Roofers and metal cladding fitters often have to raise a flange on a sheet that is already cut, on site and far from a folding machine. Hand seamers work in short bites and leave a wavy line. These users need a handheld roller sheet metal bender: a tool run to and fro along the edge, turning it up a little more on each pass. They work in gloves, often on a ladder, and set the flange height without tools.

The tool is carried in a box and used in the rain. It takes the screw-on handle that we already sell, which is packed separately.

We are a hand-tool maker with presses, welding, machining, sheet-metal and assembly shops. Outside suppliers do casting, moulding, forging, heat treatment and plating, and we buy catalogue parts.

| Need | Target or limit |
|---|---|
| Flange height | 3/8 to 7 inches, readable to 1/16 inch |
| Height error, straight edge | 1 mm at most |
| Angle | any up to 90°; a right angle in 6 passes at most |
| Sheet | steel to 0.6 mm; copper, aluminium and zinc to 0.8 mm |
| Edge | straight, or curved to a radius of 1 m |
| Hand force | 100 N at most |
| Set height | holds against 200 N after tightening by hand |
| Size without handle, at any setting | 300 × 150 × 125 mm |
| Mass without handle | 1.75 kg at most |
| Handle connection | M8 × 1.25 thread at the rear |
| Environment | rain, −10 to 40 °C |
| Volume | 3,000 a year |
| Cost | 90 euros to make; 5,000 euros of tooling in all |

**Design reasoning**

**What the sheet does to the tool**

1. **Bend by a couple.** One roller bears down on the bend line while another, reaching further back, pushes up under the flange. Lifting the tail turns the sheet up, and rolling carries the bend along. I estimate 250 N on the forming rollers in the thickest sheet, on flanges of an inch or more, to be confirmed by test. The user presses the fence against the sheet's edge with up to 100 N, and I let any one guide roller take it all.

**Reaching over a tall flange**

2. **Two parallel rods, open at the front.** The flange lies between them. The alternative is a plate frame with two 30 × 8 mm arms. Its second moment is 8 × 30³/12 = 18,000 mm⁴, against 4,100 for a 17 mm rod. At the same length its arms weigh 0.87 kg, against 0.80 kg for the rods. A thinner plate saves that weight, but its long edges still need machining as slides. Ground bar comes with its slide finished, which suits the cost limit.

3. **17 mm rods, 231 mm long.** With the fence fully back, the rods stand out 205 mm from the slider. Stress is 250 × 205/482 = 106 MPa, or 0.18 of the 600 MPa yield of tempered 420 stainless. Stiffness is the harder question. 15 mm rods would save 0.16 kg but bend 65% further, which would probably cost tall flanges more than six passes. The 17 mm rods still spring, so before release a 7 inch flange must be turned up on them in six passes at most. The scale stops at 7 inches, as the brief does: another inch would add 0.09 kg and take the tool to 1.73 kg, almost the whole mass allowance.

**Rollers that arrive hard and ground**

4. **Ball bearings as forming rollers.** Turned rollers would need hardening, grinding and bearings inside them. Shielded bearings already have hard outer rings, so they save that cost. The upper one is a 6002, 32 mm across and 9 mm wide. A 6003 would fit the 17 mm bar unturned, but at 35 mm across it doesn't pass the fence's 33 mm opening. The lower roller is three 6001s, 28 mm across.

5. **Three bearings below, for leverage.** Their rear edge gives the couple an arm of about 24 mm, hence 250 × 24 = 6,000 N·mm. A shorter flange leaves less arm and needs more force, but the rods then stand out less: at 3/8 inch, 660 N over 32.5 mm gives 44 MPa at the slider, and over 15.8 mm it gives 61 MPa in the lower rod's 12 mm seat. A single 6001 leaves about 7.2 mm and needs some 830 N for the same moment. That puts 350 MPa in the rods and opens the gap by some 5 mm at 7 inches, against 1.4 mm. A 0.3 mm shim behind each inner ring keeps the outer rings apart.

6. **A 1 mm gap.** With the rods 31 mm apart, the gap is 31 − 16 − 14 = 1 mm, so 0.8 mm sheet enters freely.

7. **Bearings held both ways.** Near a right angle the sheet pushes the upper roller rearward, against a shoulder. The lower stack rests on a shoulder too. Three punch marks stake each rod's tip over the inner ring. A circlip on the upper rod stops the slider in front; the shims stand only 0.5 mm proud of the lower rod, too little to stop it.

**A fence that follows straight and curved edges**

8. **Four upright guide rollers, 1 mm proud of the fence.** A convex edge runs on the inner pair and a concave edge on the outer pair. Two rollers could suit only one of these well. They are tempered 420, turn on polymer bushes and have 0.5 mm end play.

9. **Two 626 bearings carry the sheet at the sides.** Their tops are level with the lower forming roller.

10. **One folded sheet for the fence.** A die casting would need a tool beyond the 5,000 euro limit, and a weldment would need straightening. Laser-cut 2 mm 304 sheet gives a lipped channel 128 × 78 × 19 mm, with the guide rollers' mounting tabs folded out of its own windows.

**Setting and holding the height**

11. **A 16 mm long steel slider on both rods.** The two rods stop it turning. A 32 mm slider would run more freely, but with its longer rods and fence flanges it adds 0.24 kg and takes the tool to 1.88 kg. The price is that on dry rods a push more than about 16/(2 × 0.18) = 44 mm off centre cocks it, so the user pushes at the slider.

12. **One M8 wing screw.** At 2 N·m it gives about 2,000/(0.2 × 8) = 1,250 N. It presses the upper rod against the bottom of its bore, so friction acts at two faces: 2 × 0.10 × 1,250 = 250 N on oiled rods. A screw for each rod would hold more, but the user would have two to set. A brass pad protects the rod.

13. **Inch scale on the upper rod's side.** There the pad misses the marks, and they lie near the neutral axis. It is read at the slider's rear face.

14. **End block on the tails.** It holds the rods at their spacing, stops the slider and carries the M8 handle thread. Cone-point screws in spots fix the rods' depth and turn.

**Making 3,000 a year without special dies**

- Rods: ground bar, turned at the ends only; scale and spots milled.
- Fence: laser and press brake. The axle holes are drilled after folding, as the larger ones come within 0.9 mm of the bends.
- Slider and end block: S235 flat bar, milled, both bores reamed in one set-up, then zinc plated. The slider's 17.04 mm bores allow for 8 µm of zinc.
- Guide rollers: turned, with bore and outside in one chucking.
- Axles: 6 mm bright 303 bar, tapped and slotted.
- Bought: bearings, bushes, wing screw, screws, nuts, washers, shims and circlip.

**Assembly, from the fence outward**

1. Bolt the support bearings and their shims to the fence.
2. Press the bushes into the guide rollers. Set each roller between its tabs, push its axle up from below and screw it to the upper tab.
3. Push the slider in from the rear until its shoulder meets the fence's lower flange. Fit the foot screws first, then the top ones.
4. Fit circlip and bearing to the upper rod, shims and bearings to the lower. Stake both tips.
5. Pass the rods' tails through fence and slider from the front.
6. Fit the end block with the spots facing its screws, and tighten them.
7. Fit the wing screw. Check gap, travel and scale, and bend a strip.

**Check against the brief**

| Target | Verdict |
|---|---|
| Flange height | met: scale 1/4 to 7 inches, in 1/16 inch |
| Height error | to be tested |
| Angle, 6 passes | to be tested; tall flanges may need more, as the rods still spring; the upper roller's flat front stops overbending, so a way to make up for springback from 90° must be found before release |
| Sheet thickness | entry met by the 1 mm gap; bending to be tested |
| Curved edge | to be tested; at 1 m radius, mid-tool height is 0.3 mm over on convex edges and 1.5 mm under on concave ones |
| Hand force | to be tested; 6,000/226 = 27 N at the tail by estimate |
| Holding 200 N | to be tested; 250 N calculated on oiled rods |
| Size | met: 240 × 129 × 113 mm at worst, with the knob slackened one turn |
| Mass | met: 1.64 kg |
| M8 handle | met: M8 × 1.25 through the 10 mm end block |
| Environment | to be tested; the bearings are chrome steel and must be wiped and stored dry; as users may skip that, a change to stainless ones of the same sizes must be settled before release |
| Volume | to be tested in production; no piece needs its own die |
| Cost and tooling | not costed; served by catalogue bearings, ground bar and a folded fence; parts, labour and tools have yet to be priced against both limits |

The main weakness is spring in the rods. At 7 inches, 250 N opens the gap by about 1.4 mm from bending alone (0.8 mm in the upper rod, 0.6 mm in the lower), and by an estimated 2 mm with the slider's play. At 4 inches I expect about 0.7 mm. The gap closes when the load goes, so tall flanges take more and lighter passes, with the sheet leaning on the support bearings. More than six passes would miss the brief: the rods must then be thicker, within the 0.11 kg of mass still free. There is no angle stop; the user judges the angle. Reaching a support bearing's nut means removing the two guide rollers beside it.

design.py (build123d, millimetres) builds the pieces and their assembly, and ends with product, the parts list, where each made piece names the folder of its shop programs. Its other words: bodies: what moves as one, the first standing still; joins: how the copies of a body hold; joints: a tree, each at 0 in the pose drawn; after: joints that move first; holds_by: the pair that keeps a setting, or hand, or load; flexible: thin and springy; stops: copies that meet at the end of a range; order: each copy with the way it comes from, and how far; show: about six seconds of the product at work; stands: false if it is held, hung or bolted down; set: formed after fitting; comes_out: pulls right out; yearly: how many are made in a year; spec: the ratings, loads, sizes and flows of such a product.

FILE: design.py
"""Handheld roller bender for sheet metal: flanges of 1/4 to 7 inches, 0 to 90 degrees."""
from math import degrees, radians, tan

from build123d import *


EDGE = 0.3  # broken edges

# Screws: thread, length, socket, head across, head height
FENCE_SCREW = (4, 10, 3.9, 7.6, 2.2)
SUPPORT_SCREW = (6, 18, 5.6, 10.5, 3.3)
AXLE_SCREW = (4, 8, 3, 7, 4)  # with its washer on, it passes under the fence's lip
SET_SCREW = (5, 8, 2.5)  # five turns of it lie in the end block's wall
POINT_DEPTH = 3 * SET_SCREW[0] / 8  # its cone point ISO 4027 fills a spot in the rod
LOCK_NUT = (6, 10, 5.2, 7)  # thread, across flats, hexagon height, height
LOCK_WASHER = (4.1, 7, 1.2)  # bore, outside, thickness; pressed flat and without its slit
SHIM = (6.1, 12, 1)  # keeps a support roller's outer ring off the fence
CLIP_T, CLIP_BACK, CLIP_LUG, CLIP_HOLE = 1, 2.3, 3.8, 1.7  # circlip DIN 471 17, the slider's front stop
TAP_DRILL = {4: 3.3, 5: 4.2, 8: 6.8}

# Ball bearings: bore, outside, width
NARROW = (15, 32, 9)  # 6002-ZZ
WIDE = (12, 28, 8)  # 6001-ZZ
SUPPORT = (6, 19, 6)  # 626-ZZ
WIDE_COUNT = 3
RING_EDGE, SHIELD_DEPTH, CRIMPS = 0.4, 0.4, 10
WIDE_SHIM = (12.1, 18, 0.3)  # behind each inner ring: keeps the outer rings off each other
WIDE_PITCH = WIDE[2] + WIDE_SHIM[2]
STACK = WIDE_COUNT * WIDE_PITCH

# Rods; x = 0 is the front of the forming rollers, where the bend forms
SHEET_GAP = 1
LOWER_Z = 24.5
ROD_PITCH = (NARROW[1] + WIDE[1]) / 2 + SHEET_GAP
UPPER_Z = LOWER_Z + ROD_PITCH
ROD_D = 17  # bar as sold, ground h6; both bearing seats are turned to h7, as the inner rings stand still
BLOCK_BORE = ROD_D  # H7; the zinc closes it to a tap-in fit over the block's whole thickness
SLIDER_BORE = ROD_D + 0.04  # the bar isn't cut, so the play lies in the bore: 0.024 or more when plated
ROD_L, TAIL_EDGE = 231, 0.5
CLIP_GROOVE_D, CLIP_GROOVE_W, CLIP_X = 16.2, 1.1, STACK  # DIN 471; the slider pushes the clip against the groove's front wall
PUNCH_D, PUNCH_INSET, PUNCH_TURNS = 1.6, 1.3, (90, 210, 330)
LUG_H, LUG_W = 0.15, 2  # what a punch mark swells the tip's rim by

# Fence; its origin is the foot of its face
T, BEND_R = 2, 2
OUTER_R = BEND_R + T
FENCE_W, FENCE_H, FENCE_D, LIP, CORNER_R = 128, 78, 19, 8, 2
FENCE_X = 75
FOOT_Z = FENCE_SCREW[4]  # the lower screws' heads reach the floor
POST_Y, POST_W = 40.5, 13
RELIEF = T
TAB_LOW, TAB_HIGH, TAB_D = 28, 55, 12.5  # the faces that the guide rollers stand between
KEY_TOP, KEY_TOP_W, KEY_FOOT, KEY_FOOT_W = 72, 33, 8.5, 30  # opening for the forming rollers
M4_CLEAR, M8_CLEAR = 4.5, 9
M6_CLOSE = 6.2  # places the support screws and the guide axles
M4_CLOSE = 4.3  # keeps the fence's foot against the slider's shoulder

# Guide and support rollers
GUIDE_X, GUIDE_OFFSET = 8, 15
GUIDE_YS = [side * POST_Y + way * GUIDE_OFFSET for side in (-1, 1) for way in (-1, 1)]
GUIDE_D, GUIDE_L, GUIDE_EDGE = 18, 25.5, 0.8
GUIDE_BORE = 7  # H7
AXLE_D, AXLE_L = 6, 31  # bright bar h9; it stands out under the lower tab
AXLE_THREAD, AXLE_DRILL, SLOT_W, SLOT_DEPTH = 7, 9, 1, 1.5
BUSH_BORE, BUSH_D = AXLE_D + 0.05, GUIDE_BORE + 0.04  # polymer bush 6 E10 x 7, pressed into each end of a roller
BUSH_L, FLANGE_D, FLANGE_T = 6, 11, 0.5  # the flanges take the thrust and leave 0.5 of end play
SUPPORT_Z = LOWER_Z + (WIDE[1] - SUPPORT[1]) / 2  # tops level with the wide roller

# Slider; its origin lies under the knob, at the height of the fence's foot
SLIDER_X, SLIDER_L, SLIDER_W = 30, 16, 25
SLIDER_FOOT, SLIDER_TOP = T, FENCE_H - T
SLIDER_REAR = SLIDER_X + SLIDER_L / 2
SCREW_PITCH = (8.5, 15)
SCREW_THREAD, SCREW_DRILL = 10.5, 12.5
SHOULDER = 3  # at the rear of the foot; the fence butts on it and so stands square to the rods
FOOT_SCREWS = [(-SHOULDER / 2, side * SCREW_PITCH[1] / 2) for side in (-1, 1)]
LEAD_IN = 0.8  # springs the fence's flanges apart

# Inch scale, read at the slider's rear face
INCH = 25.4
SCALE_ZERO = SLIDER_REAR - (GUIDE_X - GUIDE_D / 2)
TICK_PITCH, TICK_DEPTH = INCH / 16, 0.2
FIRST_TICK, LAST_TICK = 4, 112
TICK_ARCS = {16: 44, 4: 34, 2: 22, 1: 14}  # every n-th tick: degrees round the rod

# End block; its origin is the front end of the handle's thread
BLOCK_T, BLOCK_W, BLOCK_H, BLOCK_R = 10, 25, 58, 3
BLOCK_X, BLOCK_Z = ROD_L - BLOCK_T, LOWER_Z + ROD_PITCH / 2
SET_SCREW_X = BLOCK_X + BLOCK_T / 2
HANDLE_THREAD = 8  # M8 x 1.25 for the screw-on handle

# Wing screw with a brass tip; its origin is the underside of the hub
HUB_D, HUB_H, DOME_H = 16, 22, 4
WING_SPAN, WING_T, WING_R, WING_Z = 54, 6, 7.5, 16
WING_RISE = (7, 17)  # degrees, upper and lower edge
WING_EDGE, WING_BLEND, HUB_EDGE, SEAM = 1.2, 1.5, 1, 0.1
DIMPLE_X, DIMPLE_D, DIMPLE_DEPTH = 20, 10.5, 1.8
STUD_THREAD, STUD_PITCH, STUD_L, STUD_EDGE = 8, 1.25, 16, 0.9
HEAD_FLATS, HEAD_L = 9, 16  # the stud's head, which the knob is moulded over
PAD_D, PAD_L = 6, 3  # fast in the stud's end
KNOB_Z, KNOB_TURN = UPPER_Z + ROD_D / 2 + PAD_L + STUD_L, -10  # locked, the hub clears the fence screws by 2.8

UP = (Align.CENTER, Align.CENTER, Align.MIN)
DOWN = (Align.CENTER, Align.CENTER, Align.MAX)


def staked_rod(seat_d, seat_l, staked):
    """A rod along x with a bearing seat at its tip. Three punch marks swell the rim into the inner ring's corner."""
    seat = seat_d / 2
    with BuildPart() as rod:
        with BuildSketch(Plane.XY.rotated((45, 0, 0))):  # the seam lies clear of scale, spot and punch marks
            Rectangle(seat_l, seat, align=Align.MIN)
            with Locations((seat_l, 0)):
                Rectangle(ROD_L - seat_l, ROD_D / 2, align=Align.MIN)
        revolve(axis=Axis.X)
        chamfer(rod.edges().sort_by(Axis.X)[-1], TAIL_EDGE)
        with Locations(Location((SET_SCREW_X, -ROD_D / 2 - EDGE, 0), (-90, 0, 0))):  # the cutter starts outside the rod
            Cone(SET_SCREW[0] / 2 + EDGE, 0, SET_SCREW[0] / 2 + EDGE, align=UP, mode=Mode.SUBTRACT)
        arc = degrees(LUG_W / seat)
        for turn in PUNCH_TURNS if staked else ():
            with BuildSketch(Plane.XY.rotated((turn - arc / 2, 0, 0))):
                Polygon((0, seat - LUG_H), (RING_EDGE + LUG_H, seat - LUG_H), (RING_EDGE - LUG_H, seat + LUG_H), (0, seat + LUG_H), align=None)
            revolve(axis=Axis.X, revolution_arc=arc)
            with Locations(Rot(turn, 0, 0) * Pos(0, seat - PUNCH_INSET, 0) * Rot(0, 90, 0)):
                Cone(PUNCH_D / 2, 0, PUNCH_D / 2, align=UP, mode=Mode.SUBTRACT)
    return rod.part


def tick_arc(n):
    return next(arc for every, arc in TICK_ARCS.items() if n % every == 0)


def make_upper_rod(staked=True):
    ticks = []
    for n in range(FIRST_TICK, LAST_TICK + 1):
        with BuildPart() as tick:
            with BuildSketch(Plane.XY.rotated((-tick_arc(n) / 2, 0, 0))):
                with Locations((SCALE_ZERO + n * TICK_PITCH, -ROD_D / 2 - TICK_DEPTH)):
                    RegularPolygon(2 * TICK_DEPTH, 4)  # only its inner corner cuts the rod
            revolve(axis=Axis.X, revolution_arc=tick_arc(n))
        ticks.append(tick.part)
    with BuildPart() as rod:
        add(staked_rod(NARROW[0], NARROW[2], staked))
        with BuildSketch():
            with Locations((CLIP_X, CLIP_GROOVE_D / 2)):
                Rectangle(CLIP_GROOVE_W, ROD_D, align=Align.MIN)
        revolve(axis=Axis.X, mode=Mode.SUBTRACT)
        add(ticks, mode=Mode.SUBTRACT)
    return rod.part


def make_lower_rod(staked=True):
    return staked_rod(WIDE[0], STACK, staked)


def fence_tab(width):
    """A tab that leaves the face at z = 0, upward, and is folded to the rear."""
    with BuildPart() as tab:
        with BuildSketch(Plane.XZ):
            with Locations((OUTER_R, 0)):
                Circle(OUTER_R)
                Circle(BEND_R, mode=Mode.SUBTRACT)
            Rectangle(OUTER_R, OUTER_R, align=Align.MIN, mode=Mode.INTERSECT)
            with Locations((OUTER_R, BEND_R)):
                Rectangle(TAB_D - OUTER_R, T, align=Align.MIN)
        extrude(amount=width / 2, both=True)
        fillet(tab.edges().filter_by(Axis.Z).group_by(Axis.X)[-1], CORNER_R)
    return tab.part


def make_fence():
    post_in, post_out, end = POST_Y - POST_W / 2, POST_Y + POST_W / 2, FENCE_W / 2
    low, high = TAB_LOW - OUTER_R, TAB_HIGH + OUTER_R  # where the tabs' bends begin
    with BuildPart() as fence:
        # lipped channel
        with BuildSketch(Plane.XZ):
            with Locations((FENCE_D / 2, FENCE_H / 2)):
                RectangleRounded(FENCE_D, FENCE_H, OUTER_R)
                RectangleRounded(FENCE_D - 2 * T, FENCE_H - 2 * T, BEND_R, mode=Mode.SUBTRACT)
            with Locations((FENCE_D, FENCE_H / 2)):
                Rectangle(FENCE_D, FENCE_H - 2 * LIP, mode=Mode.SUBTRACT)
        extrude(amount=end, both=True)
        fillet(fence.edges().filter_by(Axis.X).filter_by_position(Axis.Z, LIP - T, FENCE_H - LIP + T), CORNER_R)

        # windows, keyhole and reliefs in the face
        with BuildSketch(Plane.YZ):
            with BuildLine():
                ThreePointArc((-KEY_TOP_W / 2, high), (0, KEY_TOP), (KEY_TOP_W / 2, high))
                Line((-KEY_TOP_W / 2, high), (KEY_TOP_W / 2, high))
            make_face()
            with Locations((0, KEY_FOOT + KEY_FOOT_W)):
                SlotOverall(2 * KEY_FOOT_W, KEY_FOOT_W, rotation=90)
            with Locations((0, (low + high) / 2)):
                Rectangle(FENCE_W, high - low)
                with GridLocations(2 * POST_Y, 0, 2, 1):
                    Rectangle(POST_W, high - low, mode=Mode.SUBTRACT)
                    with GridLocations(POST_W + RELIEF, 0, 2, 1):
                        SlotCenterToCenter(high - low, RELIEF, rotation=90)
            with Locations((-POST_Y, SUPPORT_Z), (POST_Y, SUPPORT_Z)):
                Circle(M6_CLOSE / 2)
        extrude(amount=T, mode=Mode.SUBTRACT)

        # eight tabs, folded back out of the windows
        for root, way, key in ((low, 1, KEY_FOOT_W / 2), (high, -1, KEY_TOP_W / 2)):
            for y0, y1 in ((key, post_in - RELIEF), (post_out + RELIEF, end)):
                for side in (-1, 1):
                    with Locations(Location((0, side * (y0 + y1) / 2, root), (90 - 90 * way, 0, 0))):
                        add(fence_tab(y1 - y0))

        # both flanges run on, between two reliefs, and take the slider between them
        for outside, way, rear in ((0, 1, SLIDER_REAR - SHOULDER), (FENCE_H, -1, SLIDER_REAR)):
            with BuildSketch(Plane.XY.offset(outside)):
                with Locations((FENCE_D, 0)):
                    Rectangle(2 * OUTER_R, SLIDER_W + RELIEF)
                    with GridLocations(0, SLIDER_W + RELIEF, 1, 2):
                        SlotCenterToCenter(2 * OUTER_R, RELIEF)
            extrude(amount=way * LIP, mode=Mode.SUBTRACT)
            with BuildSketch(Plane.XY.offset(outside)) as seat:
                with Locations((FENCE_D - OUTER_R, 0)):
                    Rectangle(rear - FENCE_D + OUTER_R, SLIDER_W, align=(Align.MIN, Align.CENTER))
                fillet(seat.vertices().group_by(Axis.X)[-1], CORNER_R / 2)
            extrude(amount=way * T)
        with Locations((SLIDER_X, 0, FENCE_H)):
            Hole(M8_CLEAR / 2, T)
            with GridLocations(*SCREW_PITCH, 2, 2):
                Hole(M4_CLEAR / 2, T)
        with Locations(*[(SLIDER_X + x, y, T) for x, y in FOOT_SCREWS]):
            Hole(M4_CLOSE / 2, T)

        # through each flange and the tabs behind it: from above for key and axle screw, from below for the axle
        with Locations(*[(GUIDE_X, y, FENCE_H) for y in GUIDE_YS]):
            Hole(M4_CLEAR / 2, FENCE_H - TAB_HIGH)
        with Locations(*[Location((GUIDE_X, y, 0), (180, 0, 0)) for y in GUIDE_YS]):
            Hole(M6_CLOSE / 2, TAB_LOW)
    return fence.part


def make_slider():
    with BuildPart() as slider:
        with Locations((0, 0, SLIDER_FOOT)):
            Box(SLIDER_L, SLIDER_W, SLIDER_TOP - SLIDER_FOOT, align=UP)
        chamfer(slider.edges().filter_by(Axis.Y).group_by(Axis.X)[0], LEAD_IN)
        with Locations(((SLIDER_L - SHOULDER) / 2, 0, 0)):
            Box(SHOULDER, SLIDER_W, SLIDER_FOOT, align=UP)
        with Locations(*[Location((-SLIDER_L / 2, 0, z), (0, -90, 0)) for z in (LOWER_Z, UPPER_Z)]):
            CounterSinkHole(SLIDER_BORE / 2, SLIDER_BORE / 2 + EDGE, counter_sink_angle=90)
        with Locations((0, 0, SLIDER_TOP)):
            Hole(STUD_THREAD / 2, SLIDER_TOP - UPPER_Z)
        with Locations(*[Pos(0, 0, SLIDER_TOP) * corner for corner in GridLocations(*SCREW_PITCH, 2, 2).local_locations],
                       *[Location((x, y, SLIDER_FOOT), (180, 0, 0)) for x, y in FOOT_SCREWS]):
            Hole(FENCE_SCREW[0] / 2, SCREW_THREAD)
            Hole(TAP_DRILL[FENCE_SCREW[0]] / 2, SCREW_DRILL)
    return slider.part


def make_end_block():
    with BuildPart() as block:
        with BuildSketch(Plane.YZ):
            RectangleRounded(BLOCK_W, BLOCK_H, BLOCK_R)
            with GridLocations(0, ROD_PITCH, 1, 2):
                Circle(BLOCK_BORE / 2, mode=Mode.SUBTRACT)
        extrude(amount=BLOCK_T)
        chamfer(block.faces().sort_by(Axis.X)[0].edges(), EDGE)
        with Locations(Plane.YZ.offset(BLOCK_T)):
            Hole(HANDLE_THREAD / 2)
        with Locations(Plane.XZ.offset(BLOCK_W / 2)):
            with Locations((BLOCK_T / 2, -ROD_PITCH / 2), (BLOCK_T / 2, ROD_PITCH / 2)):
                Hole(SET_SCREW[0] / 2, BLOCK_W / 2)
    return block.part


def make_guide_roller():
    with BuildPart() as roller:
        Cylinder(GUIDE_D / 2, GUIDE_L, align=UP)
        Hole(GUIDE_BORE / 2)
        bore, rim = roller.edges().filter_by(GeomType.CIRCLE).group_by(SortBy.RADIUS)
        chamfer(bore, EDGE)
        fillet(rim, GUIDE_EDGE)
    return roller.part


def make_guide_axle():
    """Its top is screwed to the upper tab; its slotted foot floats in the lower one, whatever the folding leaves between them."""
    with BuildPart() as axle:
        Cylinder(AXLE_D / 2, AXLE_L, align=DOWN)
        chamfer(axle.edges().sort_by(Axis.Z)[0], EDGE)
        Hole(AXLE_SCREW[0] / 2, AXLE_THREAD)
        Hole(TAP_DRILL[AXLE_SCREW[0]] / 2, AXLE_DRILL)
        with Locations((0, 0, -AXLE_L)):
            Box(AXLE_D, SLOT_W, SLOT_DEPTH, align=UP, mode=Mode.SUBTRACT)
    return axle.part


# Bought parts
def make_pressure_pad():
    with BuildPart() as pad:
        Cylinder(PAD_D / 2, PAD_L, align=DOWN)
        chamfer(pad.edges().sort_by(Axis.Z)[0], EDGE)
    return pad.part


def make_knob_stud():
    with BuildPart() as stud:
        Cylinder(STUD_THREAD / 2, STUD_L, align=DOWN)
        chamfer(stud.edges().sort_by(Axis.Z)[0], STUD_EDGE)
        with BuildSketch():
            RegularPolygon(HEAD_FLATS / 2, 6, major_radius=False)
        extrude(amount=HEAD_L)
    return stud.part


def make_wing_knob():
    hub, (upper, lower) = HUB_D / 2, WING_RISE
    ball = (DIMPLE_D ** 2 / 4 + DIMPLE_DEPTH ** 2) / (2 * DIMPLE_DEPTH)
    with BuildPart() as knob:
        with BuildSketch(Plane.XZ):
            with BuildLine():
                tip = CenterArc((WING_SPAN / 2 - WING_R, WING_Z), WING_R, lower - 90, 180 + upper - lower)
                for end, rise in ((tip @ 0, lower), (tip @ 1, upper)):
                    Line(end, (0, end.Y - end.X * tan(radians(rise))))
                mirror(about=Plane.YZ)
            make_face()
        extrude(amount=WING_T / 2, both=True)
        fillet(knob.faces().filter_by(Axis.Y).edges(), WING_EDGE)
        with BuildSketch(Plane.YZ) as profile:
            with BuildLine():
                Polyline((0, HUB_H + DOME_H), (0, 0), (hub, 0), (hub, HUB_H))
                TangentArc((0, HUB_H + DOME_H), (hub, HUB_H), tangent=(1, 0))
            make_face()
            fillet(profile.vertices().group_by(Axis.X)[-1], HUB_EDGE)
        revolve(axis=Axis.Z)
        fillet(knob.edges(Select.NEW), WING_BLEND)
        with Locations(*[(x, side * (WING_T / 2 + ball - DIMPLE_DEPTH), WING_Z) for x in (-DIMPLE_X, DIMPLE_X) for side in (-1, 1)]):
            Sphere(ball, mode=Mode.SUBTRACT)
        parting = section(section_by=Plane.XZ, mode=Mode.PRIVATE).face()  # the mould's seam stands a little proud
        extrude(Face(parting.outer_wire().offset_2d(SEAM)), amount=SEAM, both=True)
        add(make_knob_stud(), mode=Mode.SUBTRACT)
    return knob.part


def make_bush():
    with BuildPart() as bush:
        Cylinder(FLANGE_D / 2, FLANGE_T, align=DOWN)
        Cylinder(BUSH_D / 2, BUSH_L - FLANGE_T, align=UP)
        Hole(BUSH_BORE / 2)
    return bush.part


def ring_split(bore, outside):
    return (bore + 0.32 * (outside - bore)) / 2


def make_inner_ring(bore, outside, width):
    with BuildPart() as ring:
        Cylinder(ring_split(bore, outside), width, align=UP)
        Hole(bore / 2)
        chamfer(ring.edges().filter_by(GeomType.CIRCLE).sort_by(SortBy.RADIUS)[:2], RING_EDGE)
    return ring.part


def make_outer_ring(bore, outside, width):
    # ring, balls, cage and the two sunk shields with their crimped seams as one solid
    lip = outside / 2 - 0.1 * (outside - bore)
    with BuildPart() as ring:
        Cylinder(outside / 2, width, align=UP)
        chamfer(ring.edges().filter_by(GeomType.CIRCLE), RING_EDGE)
        Hole(ring_split(bore, outside) + EDGE)
        with BuildSketch(Plane.XZ):
            with Locations((0, 0), (0, width)):
                Rectangle(lip, 2 * SHIELD_DEPTH, align=(Align.MIN, Align.CENTER))
                with Locations((lip - 2 * SHIELD_DEPTH, 0)):
                    Rectangle(SHIELD_DEPTH, 4 * SHIELD_DEPTH)
        revolve(axis=Axis.Z, mode=Mode.SUBTRACT)
        with Locations((0, 0, 0), (0, 0, width)):
            with PolarLocations(lip - SHIELD_DEPTH, CRIMPS):
                Box(1.8 * SHIELD_DEPTH, SHIELD_DEPTH, 4 * SHIELD_DEPTH, mode=Mode.SUBTRACT)
    return ring.part


def make_socket_screw(d, length, key, head_d=0, head_h=0):
    """A cap screw with a hexagon socket, or without a head a set screw with a cone point."""
    with BuildPart() as screw:
        Cylinder(d / 2, length, align=DOWN)
        if head_h:
            Cylinder(head_d / 2, head_h, align=UP)
        chamfer(screw.edges().sort_by(Axis.Z)[0], 0.12 * d if head_h else POINT_DEPTH)
        chamfer(screw.edges().sort_by(Axis.Z)[-1], 0.12 * d)
        with BuildSketch(Plane.XY.offset(head_h)):
            RegularPolygon(key / 2, 6, major_radius=False)
        extrude(amount=-d / 2, mode=Mode.SUBTRACT)
    return screw.part


def make_button_screw(d, length, key, head_d, head_h):
    """A button head screw with a six-lobed socket."""
    crown, rim = (0.55 * key, head_h), (head_d / 2, 0.15 * head_h)
    with BuildPart() as screw:
        with BuildSketch(Plane.XZ):
            with BuildLine():
                Polyline(crown, (0, head_h), (0, 0), (head_d / 2, 0), rim)
                RadiusArc(crown, rim, head_d / 2)
            make_face()
        revolve(axis=Axis.Z)
        Cylinder(d / 2, length, align=DOWN)
        chamfer(screw.edges().sort_by(Axis.Z)[0], d / 10)
        with BuildSketch(Plane.XY.offset(head_h)):
            Circle(key / 2)
            with PolarLocations(0.55 * key, 6):
                Circle(key / 5, mode=Mode.SUBTRACT)
        extrude(amount=-d / 3, mode=Mode.SUBTRACT)
    return screw.part


def make_lock_nut(d, flats, hex_h, height):
    with BuildPart() as nut:
        with BuildSketch():
            RegularPolygon(flats / 2, 6, major_radius=False)
        extrude(amount=hex_h)
        with Locations((0, 0, hex_h)):
            Cone(flats / 2 - EDGE, d / 2 + 1, height - hex_h, align=UP)
        Hole(d / 2)
    return nut.part


def make_washer(bore, outside, thickness):
    with BuildPart() as washer:
        Cylinder(outside / 2, thickness, align=UP)
        Hole(bore / 2)
    return washer.part


def make_circlip():
    bore = CLIP_GROOVE_D / 2
    with BuildPart() as clip:
        with BuildSketch():
            with Locations((0, -CLIP_BACK / 4)):
                Circle(bore + 0.75 * CLIP_BACK)
            with Locations((0, bore + CLIP_LUG / 2 - EDGE)):
                with GridLocations(CLIP_LUG + CLIP_T, 0, 2, 1):
                    Circle(CLIP_LUG / 2)
                    Circle(CLIP_HOLE / 2, mode=Mode.SUBTRACT)
                Rectangle(2 * CLIP_T, 2 * CLIP_LUG, mode=Mode.SUBTRACT)
            Circle(bore, mode=Mode.SUBTRACT)
        extrude(amount=CLIP_T)
    return clip.part


def at(x, y, z, turn=(0, 0, 0)):
    """A place whose height counts from the fence's foot."""
    return Location((x, y, FOOT_Z + z), turn)


KNOB_X = FENCE_X + SLIDER_X
SUPPORT_X = FENCE_X - SHIM[2] - SUPPORT[2]
GUIDES = [(FENCE_X + GUIDE_X, y) for y in GUIDE_YS]
GUIDE_Z = TAB_LOW + FLANGE_T
POSTS = (-POST_Y, POST_Y)

if __name__ == "__main__":
    rearward, forward, sideways, downward = (0, 90, 0), (0, -90, 0), (90, 0, 0), (180, 0, 0)
    wide_inner, wide_outer = make_inner_ring(*WIDE), make_outer_ring(*WIDE)
    support_inner, support_outer = make_inner_ring(*SUPPORT), make_outer_ring(*SUPPORT)
    guide_roller, guide_axle, bush, wide_shim = make_guide_roller(), make_guide_axle(), make_bush(), make_washer(*WIDE_SHIM)
    shim, lock_washer, lock_nut = make_washer(*SHIM), make_washer(*LOCK_WASHER), make_lock_nut(*LOCK_NUT)
    axle_screw, rod_screw = make_socket_screw(*AXLE_SCREW), make_socket_screw(*SET_SCREW)
    fence_screw, support_screw = make_button_screw(*FENCE_SCREW), make_button_screw(*SUPPORT_SCREW)
    assembly = Compound(children=[
        at(0, 0, UPPER_Z) * make_upper_rod(),  # Upper rod-1
        at(0, 0, LOWER_Z) * make_lower_rod(),  # Lower rod-1
        at(BLOCK_X, 0, BLOCK_Z) * make_end_block(),  # End block-1
        *[at(SET_SCREW_X, POINT_DEPTH - ROD_D / 2 - SET_SCREW[1], z, sideways) * rod_screw for z in (UPPER_Z, LOWER_Z)],  # Rod screw
        at(CLIP_X, 0, UPPER_Z, rearward) * make_circlip(),  # Circlip-1
        at(0, 0, UPPER_Z, rearward) * make_inner_ring(*NARROW),  # Narrow inner ring-1
        at(0, 0, UPPER_Z, rearward) * make_outer_ring(*NARROW),  # Narrow outer ring-1
        *[at(n * WIDE_PITCH, 0, LOWER_Z, rearward) * wide_inner for n in range(WIDE_COUNT)],  # Wide inner ring
        *[at(n * WIDE_PITCH, 0, LOWER_Z, rearward) * wide_outer for n in range(WIDE_COUNT)],  # Wide outer ring
        *[at(n * WIDE_PITCH + WIDE[2], 0, LOWER_Z, rearward) * wide_shim for n in range(WIDE_COUNT)],  # Wide shim
        at(FENCE_X, 0, 0) * make_fence(),  # Fence-1
        at(KNOB_X, 0, 0) * make_slider(),  # Slider-1
        *[at(KNOB_X, 0, FENCE_H) * corner * fence_screw for corner in GridLocations(*SCREW_PITCH, 2, 2)],  # Fence screw
        *[at(KNOB_X + x, y, 0, downward) * fence_screw for x, y in FOOT_SCREWS],  # Fence screw
        *[at(x, y, TAB_HIGH) * guide_axle for x, y in GUIDES],  # Guide axle
        *[at(x, y, GUIDE_Z) * guide_roller for x, y in GUIDES],  # Guide roller
        *[at(x, y, GUIDE_Z) * bush for x, y in GUIDES],  # Guide bush
        *[at(x, y, GUIDE_Z + GUIDE_L, downward) * bush for x, y in GUIDES],  # Guide bush
        *[at(x, y, TAB_HIGH + T) * lock_washer for x, y in GUIDES],  # Lock washer
        *[at(x, y, TAB_HIGH + T + LOCK_WASHER[2]) * axle_screw for x, y in GUIDES],  # Axle screw
        *[at(SUPPORT_X, y, SUPPORT_Z, rearward) * support_inner for y in POSTS],  # Support inner ring
        *[at(SUPPORT_X, y, SUPPORT_Z, rearward) * support_outer for y in POSTS],  # Support outer ring
        *[at(FENCE_X, y, SUPPORT_Z, forward) * shim for y in POSTS],  # Support shim
        *[at(SUPPORT_X, y, SUPPORT_Z, forward) * support_screw for y in POSTS],  # Support screw
        *[at(FENCE_X + T, y, SUPPORT_Z, rearward) * lock_nut for y in POSTS],  # Support nut
        at(KNOB_X, 0, KNOB_Z - STUD_L) * make_pressure_pad(),  # Pressure pad-1
        at(KNOB_X, 0, KNOB_Z, (0, 0, KNOB_TURN)) * make_knob_stud(),  # Knob stud-1
        at(KNOB_X, 0, KNOB_Z, (0, 0, KNOB_TURN)) * make_wing_knob(),  # Wing knob-1
    ])


def copies(name, count):
    return [f"{name}-{n}" for n in range(1, count + 1)]


def put(names, way, travel):
    return {"put": names, "from": way, "travel": travel}


FRONT, REAR, ABOVE, BELOW = [-1, 0, 0], [1, 0, 0], [0, 0, 1], [0, 0, -1]
FORMING_N, HAND_N = 250, 100  # on the forming rollers in 0.8 copper or 0.6 steel; a hand's push
ROLLERS = {  # joint: the copy that turns, what carries it, a point on its axis, the axis
    "narrow roller": ("Narrow outer ring-1", "frame", [0, 0, UPPER_Z], FRONT),
    **{f"wide roller {n + 1}": (f"Wide outer ring-{n + 1}", "frame", [n * WIDE_PITCH, 0, LOWER_Z], REAR) for n in range(WIDE_COUNT)},
    **{f"support {n}": (f"Support outer ring-{n}", "carriage", [SUPPORT_X, y, SUPPORT_Z], REAR) for n, y in enumerate(POSTS, 1)},
    **{f"guide {n}": (f"Guide roller-{n}", "carriage", [x, y, TAB_LOW], ABOVE) for n, (x, y) in enumerate(GUIDES, 1)},
}
ROLLER_D = {"narrow": NARROW[1], "wide": WIDE[1], "support": SUPPORT[1], "guide": GUIDE_D}
ROLLING = {name: round(720 * NARROW[1] / ROLLER_D[name.split()[0]]) for name in ROLLERS}  # one pass along a sheet
BUSHES = {n: (f"Guide bush-{n}", f"Guide bush-{n + 4}") for n in range(1, 5)}  # each roller's lower and upper one
FRONT_STOP = CLIP_X + CLIP_T - (KNOB_X - SLIDER_L / 2)
REAR_STOP = BLOCK_X - (KNOB_X + SLIDER_L / 2)
STEEL = {"material": "mild steel S235", "finish": "#c3dcea zinc steel"}
TEMPERED = {"material": "stainless steel 420", "finish": "stainless steel"}  # bar sold quenched and tempered (1.4021 QT800), yield 600 MPa
WING_SCREW = f"wing screw M{STUD_THREAD}x{STUD_L} with brass tip"
product = {
    "name": "Handheld roller bender for sheet metal",
    "yearly": 3000,
    "pieces": {
        "Upper rod": {"folder": "upper_rod", **TEMPERED, "set": True},
        "Lower rod": {"folder": "lower_rod", **TEMPERED, "set": True},
        "End block": {"folder": "end_block", **STEEL},
        "Slider": {"folder": "slider", **STEEL},
        "Fence": {"folder": "fence", "material": "stainless steel 304", "finish": "stainless steel"},
        "Guide roller": {"folder": "guide_roller", **TEMPERED},
        "Guide axle": {"folder": "guide_axle", "material": "stainless steel 303", "finish": "stainless steel"},
        "Guide bush": {"bought": "self-lubricating polymer flange bush 6x7x6", "material": "PA6", "finish": "dark grey plastic", "grams": 0.1},
        "Wing knob": {"bought": WING_SCREW, "material": "PA6-GF30", "finish": "black plastic", "grams": 9},
        "Knob stud": {"bought": WING_SCREW, "material": "cold-heading steel C10C", "finish": "zinc steel", "grams": 15,
                      "threads": [{"male": True, "d": STUD_THREAD, "pitch": STUD_PITCH, "from": [0, 0, -STUD_L], "to": [0, 0, 0]}]},
        "Pressure pad": {"bought": WING_SCREW, "material": "brass C360", "finish": "brass", "grams": 0.7},
        # all bearings are shielded (ZZ) and of bright ground chrome steel, not plated
        "Narrow inner ring": {"bought": "BEARING 6002", "finish": "chrome"},
        "Narrow outer ring": {"bought": "BEARING 6002", "finish": "chrome"},
        "Wide inner ring": {"bought": "BEARING 6001", "finish": "chrome"},
        "Wide outer ring": {"bought": "BEARING 6001", "finish": "chrome"},
        "Wide shim": {"bought": "shim ring DIN 988 12x18x0.3", "material": "stainless steel 304", "finish": "stainless steel", "grams": 0.3},
        "Support inner ring": {"bought": "BEARING 626", "finish": "chrome"},
        "Support outer ring": {"bought": "BEARING 626", "finish": "chrome"},
        "Support shim": {"bought": "shim ring DIN 988 6x12x1", "material": "stainless steel 304", "finish": "stainless steel", "grams": 0.7},
        "Support screw": {"bought": "ISO7380 M6x18", "finish": "stainless steel"},  # the six-lobed kind, to the same sizes
        "Support nut": {"bought": "ISO7040 M6", "finish": "stainless steel"},
        "Fence screw": {"bought": "ISO7380 M4x10", "finish": "stainless steel"},  # six-lobed too, and set with threadlocker
        "Axle screw": {"bought": "ISO4762 M4x8", "finish": "stainless steel"},
        "Lock washer": {"bought": "spring lock washer DIN 7980 4", "material": "stainless steel 304", "finish": "stainless steel", "grams": 0.2},
        "Circlip": {"bought": "circlip DIN 471 17x1", "material": "stainless spring steel 301", "finish": "stainless steel", "grams": 0.8, "flexible": True},
        "Rod screw": {"bought": "cone point set screw ISO 4027 M5x8", "material": "stainless steel 304", "finish": "stainless steel", "grams": 0.8,
                      "threads": [{"male": True, "d": SET_SCREW[0], "pitch": 0.8, "from": [0, 0, POINT_DEPTH - SET_SCREW[1]], "to": [0, 0, 0]}]},
    },
    "bodies": {
        "frame": ["Upper rod-1", "Lower rod-1", "End block-1"],
        "carriage": ["Fence-1", "Slider-1", *copies("Fence screw", 6), *copies("Guide axle", 4), *copies("Lock washer", 4), *copies("Axle screw", 4),
                     *copies("Support inner ring", 2), *copies("Support shim", 2), *copies("Support screw", 2), *copies("Support nut", 2)],
        "knob": ["Knob stud-1", "Wing knob-1", "Pressure pad-1"],
        **{name: [copy] for name, (copy, *_) in ROLLERS.items()},
        **{f"guide {n}": [f"Guide roller-{n}", *pair] for n, pair in BUSHES.items()},
    },
    "joins": [
        ["Circlip-1", "Upper rod-1", "snap"],
        *[[bush, f"Guide roller-{n}", "press"] for n, pair in BUSHES.items() for bush in pair],
        ["Upper rod-1", "Narrow inner ring-1", "stake"],
        ["Lower rod-1", "Wide inner ring-1", "stake"],
    ],
    "joints": [
        {"name": "height", "type": "slide", "on": "frame", "moves": "carriage", "at": [KNOB_X, 0, FOOT_Z + UPPER_Z], "axis": [1, 0, 0],
         "range": [FRONT_STOP, REAR_STOP], "after": {"lock": 180}, "holds_by": ["Pressure pad-1", "Upper rod-1"]},
        {"name": "lock", "type": "screw", "on": "carriage", "moves": "knob", "at": [KNOB_X, 0, FOOT_Z + KNOB_Z], "axis": [0, 0, 1],
         "pitch": STUD_PITCH, "range": [0, 9 * 360], "comes_out": True},
        *[{"name": name, "type": "hinge", "on": on, "moves": name, "at": [x, y, FOOT_Z + z], "axis": axis}
          for name, (_, on, (x, y, z), axis) in ROLLERS.items()],
    ],
    "stops": [
        {"joint": "height", "at": FRONT_STOP, "between": ["Slider-1", "Circlip-1"]},
        {"joint": "height", "at": REAR_STOP, "between": ["Slider-1", "End block-1"]},
        {"joint": "lock", "at": 0, "between": ["Pressure pad-1", "Upper rod-1"]},
    ],
    "order": [
        {"put": ["Fence-1"]},
        put(copies("Support shim", 2), FRONT, 10),
        *[put([f"Support inner ring-{n}", f"Support outer ring-{n}"], FRONT, 10) for n in (1, 2)],
        put(copies("Support screw", 2), FRONT, 20),
        put(copies("Support nut", 2), REAR, 20),  # flats toward the guide rollers
        *[step for n, (lower, upper) in BUSHES.items() for step in (
            {"group": f"guide {n}", "steps": [{"put": [f"Guide roller-{n}"]}, put([lower], BELOW, 10), put([upper], ABOVE, 10)]},
            put([f"@guide {n}"], REAR, 25),
            put([f"Guide axle-{n}"], BELOW, 60),  # through the bottom flange
            {"group": f"screw {n}", "steps": [{"put": [f"Axle screw-{n}"]}, put([f"Lock washer-{n}"], BELOW, 10)]},
            {"put": [f"@screw {n}"], "path": [[0, 0, AXLE_SCREW[1] - 1], [FENCE_D, 0, 0]]})],
        put(["Slider-1"], REAR, 25),  # until its shoulder meets the fence
        put(copies("Fence screw", 6)[4:], BELOW, 15),
        put(copies("Fence screw", 4), ABOVE, 15),
        {"group": "upper arm", "steps": [{"put": ["Upper rod-1"]}, put(["Circlip-1"], FRONT, 40),
                                         put(["Narrow inner ring-1", "Narrow outer ring-1"], FRONT, 15)]},
        {"group": "lower arm", "steps": [{"put": ["Lower rod-1"]}, *[step for n in range(WIDE_COUNT, 0, -1) for step in (
            put([f"Wide shim-{n}"], FRONT, 30), put([f"Wide inner ring-{n}", f"Wide outer ring-{n}"], FRONT, 30))]]},
        put(["@lower arm"], FRONT, 200),
        put(["@upper arm"], FRONT, 200),
        put(["End block-1"], REAR, 15),
        put(copies("Rod screw", 2), [0, -1, 0], 10),
        put(["Wing knob-1", "Knob stud-1", "Pressure pad-1"], ABOVE, 20),
    ],
    "show": [
        {"move": {"lock": 360}, "seconds": 0.8},
        {"move": {"height": REAR_STOP}, "seconds": 1.2},
        {"move": {"height": INCH - (FENCE_X + GUIDE_X - GUIDE_D / 2)}, "seconds": 1.4},
        {"move": {"lock": 0}, "seconds": 0.8},
        {"move": ROLLING, "seconds": 2, "steady": True},
    ],
    "stands": False,
    "spec": {
        "size": [ROD_L, 2 * max(GUIDE_YS) + GUIDE_D, FOOT_Z + KNOB_Z + HUB_H + DOME_H],
        "grams": 1640,
        "mates": [["End block-1", "M8"], ["Upper rod-1", "shaft seat 6002"], ["Lower rod-1", "shaft seat 6001"]],
        "work": [{"drive": "height", "by": "hand", "out": "height", "travel": (LAST_TICK - FIRST_TICK) * TICK_PITCH}],
        "loads": [{"on": "Narrow outer ring-1", "newtons": FORMING_N, "way": ABOVE},
                  {"on": "Narrow outer ring-1", "newtons": FORMING_N, "way": REAR},
                  {"on": "Wide outer ring-3", "newtons": FORMING_N, "way": BELOW},
                  {"on": "Support outer ring-1", "newtons": HAND_N, "way": BELOW},
                  {"on": "Guide roller-1", "newtons": HAND_N, "way": REAR},
                  {"on": "Guide roller-2", "newtons": HAND_N, "way": REAR},
                  {"joint": "height", "newtons": 200},
                  {"joint": "lock", "newton_metres": 2}],
    },
}
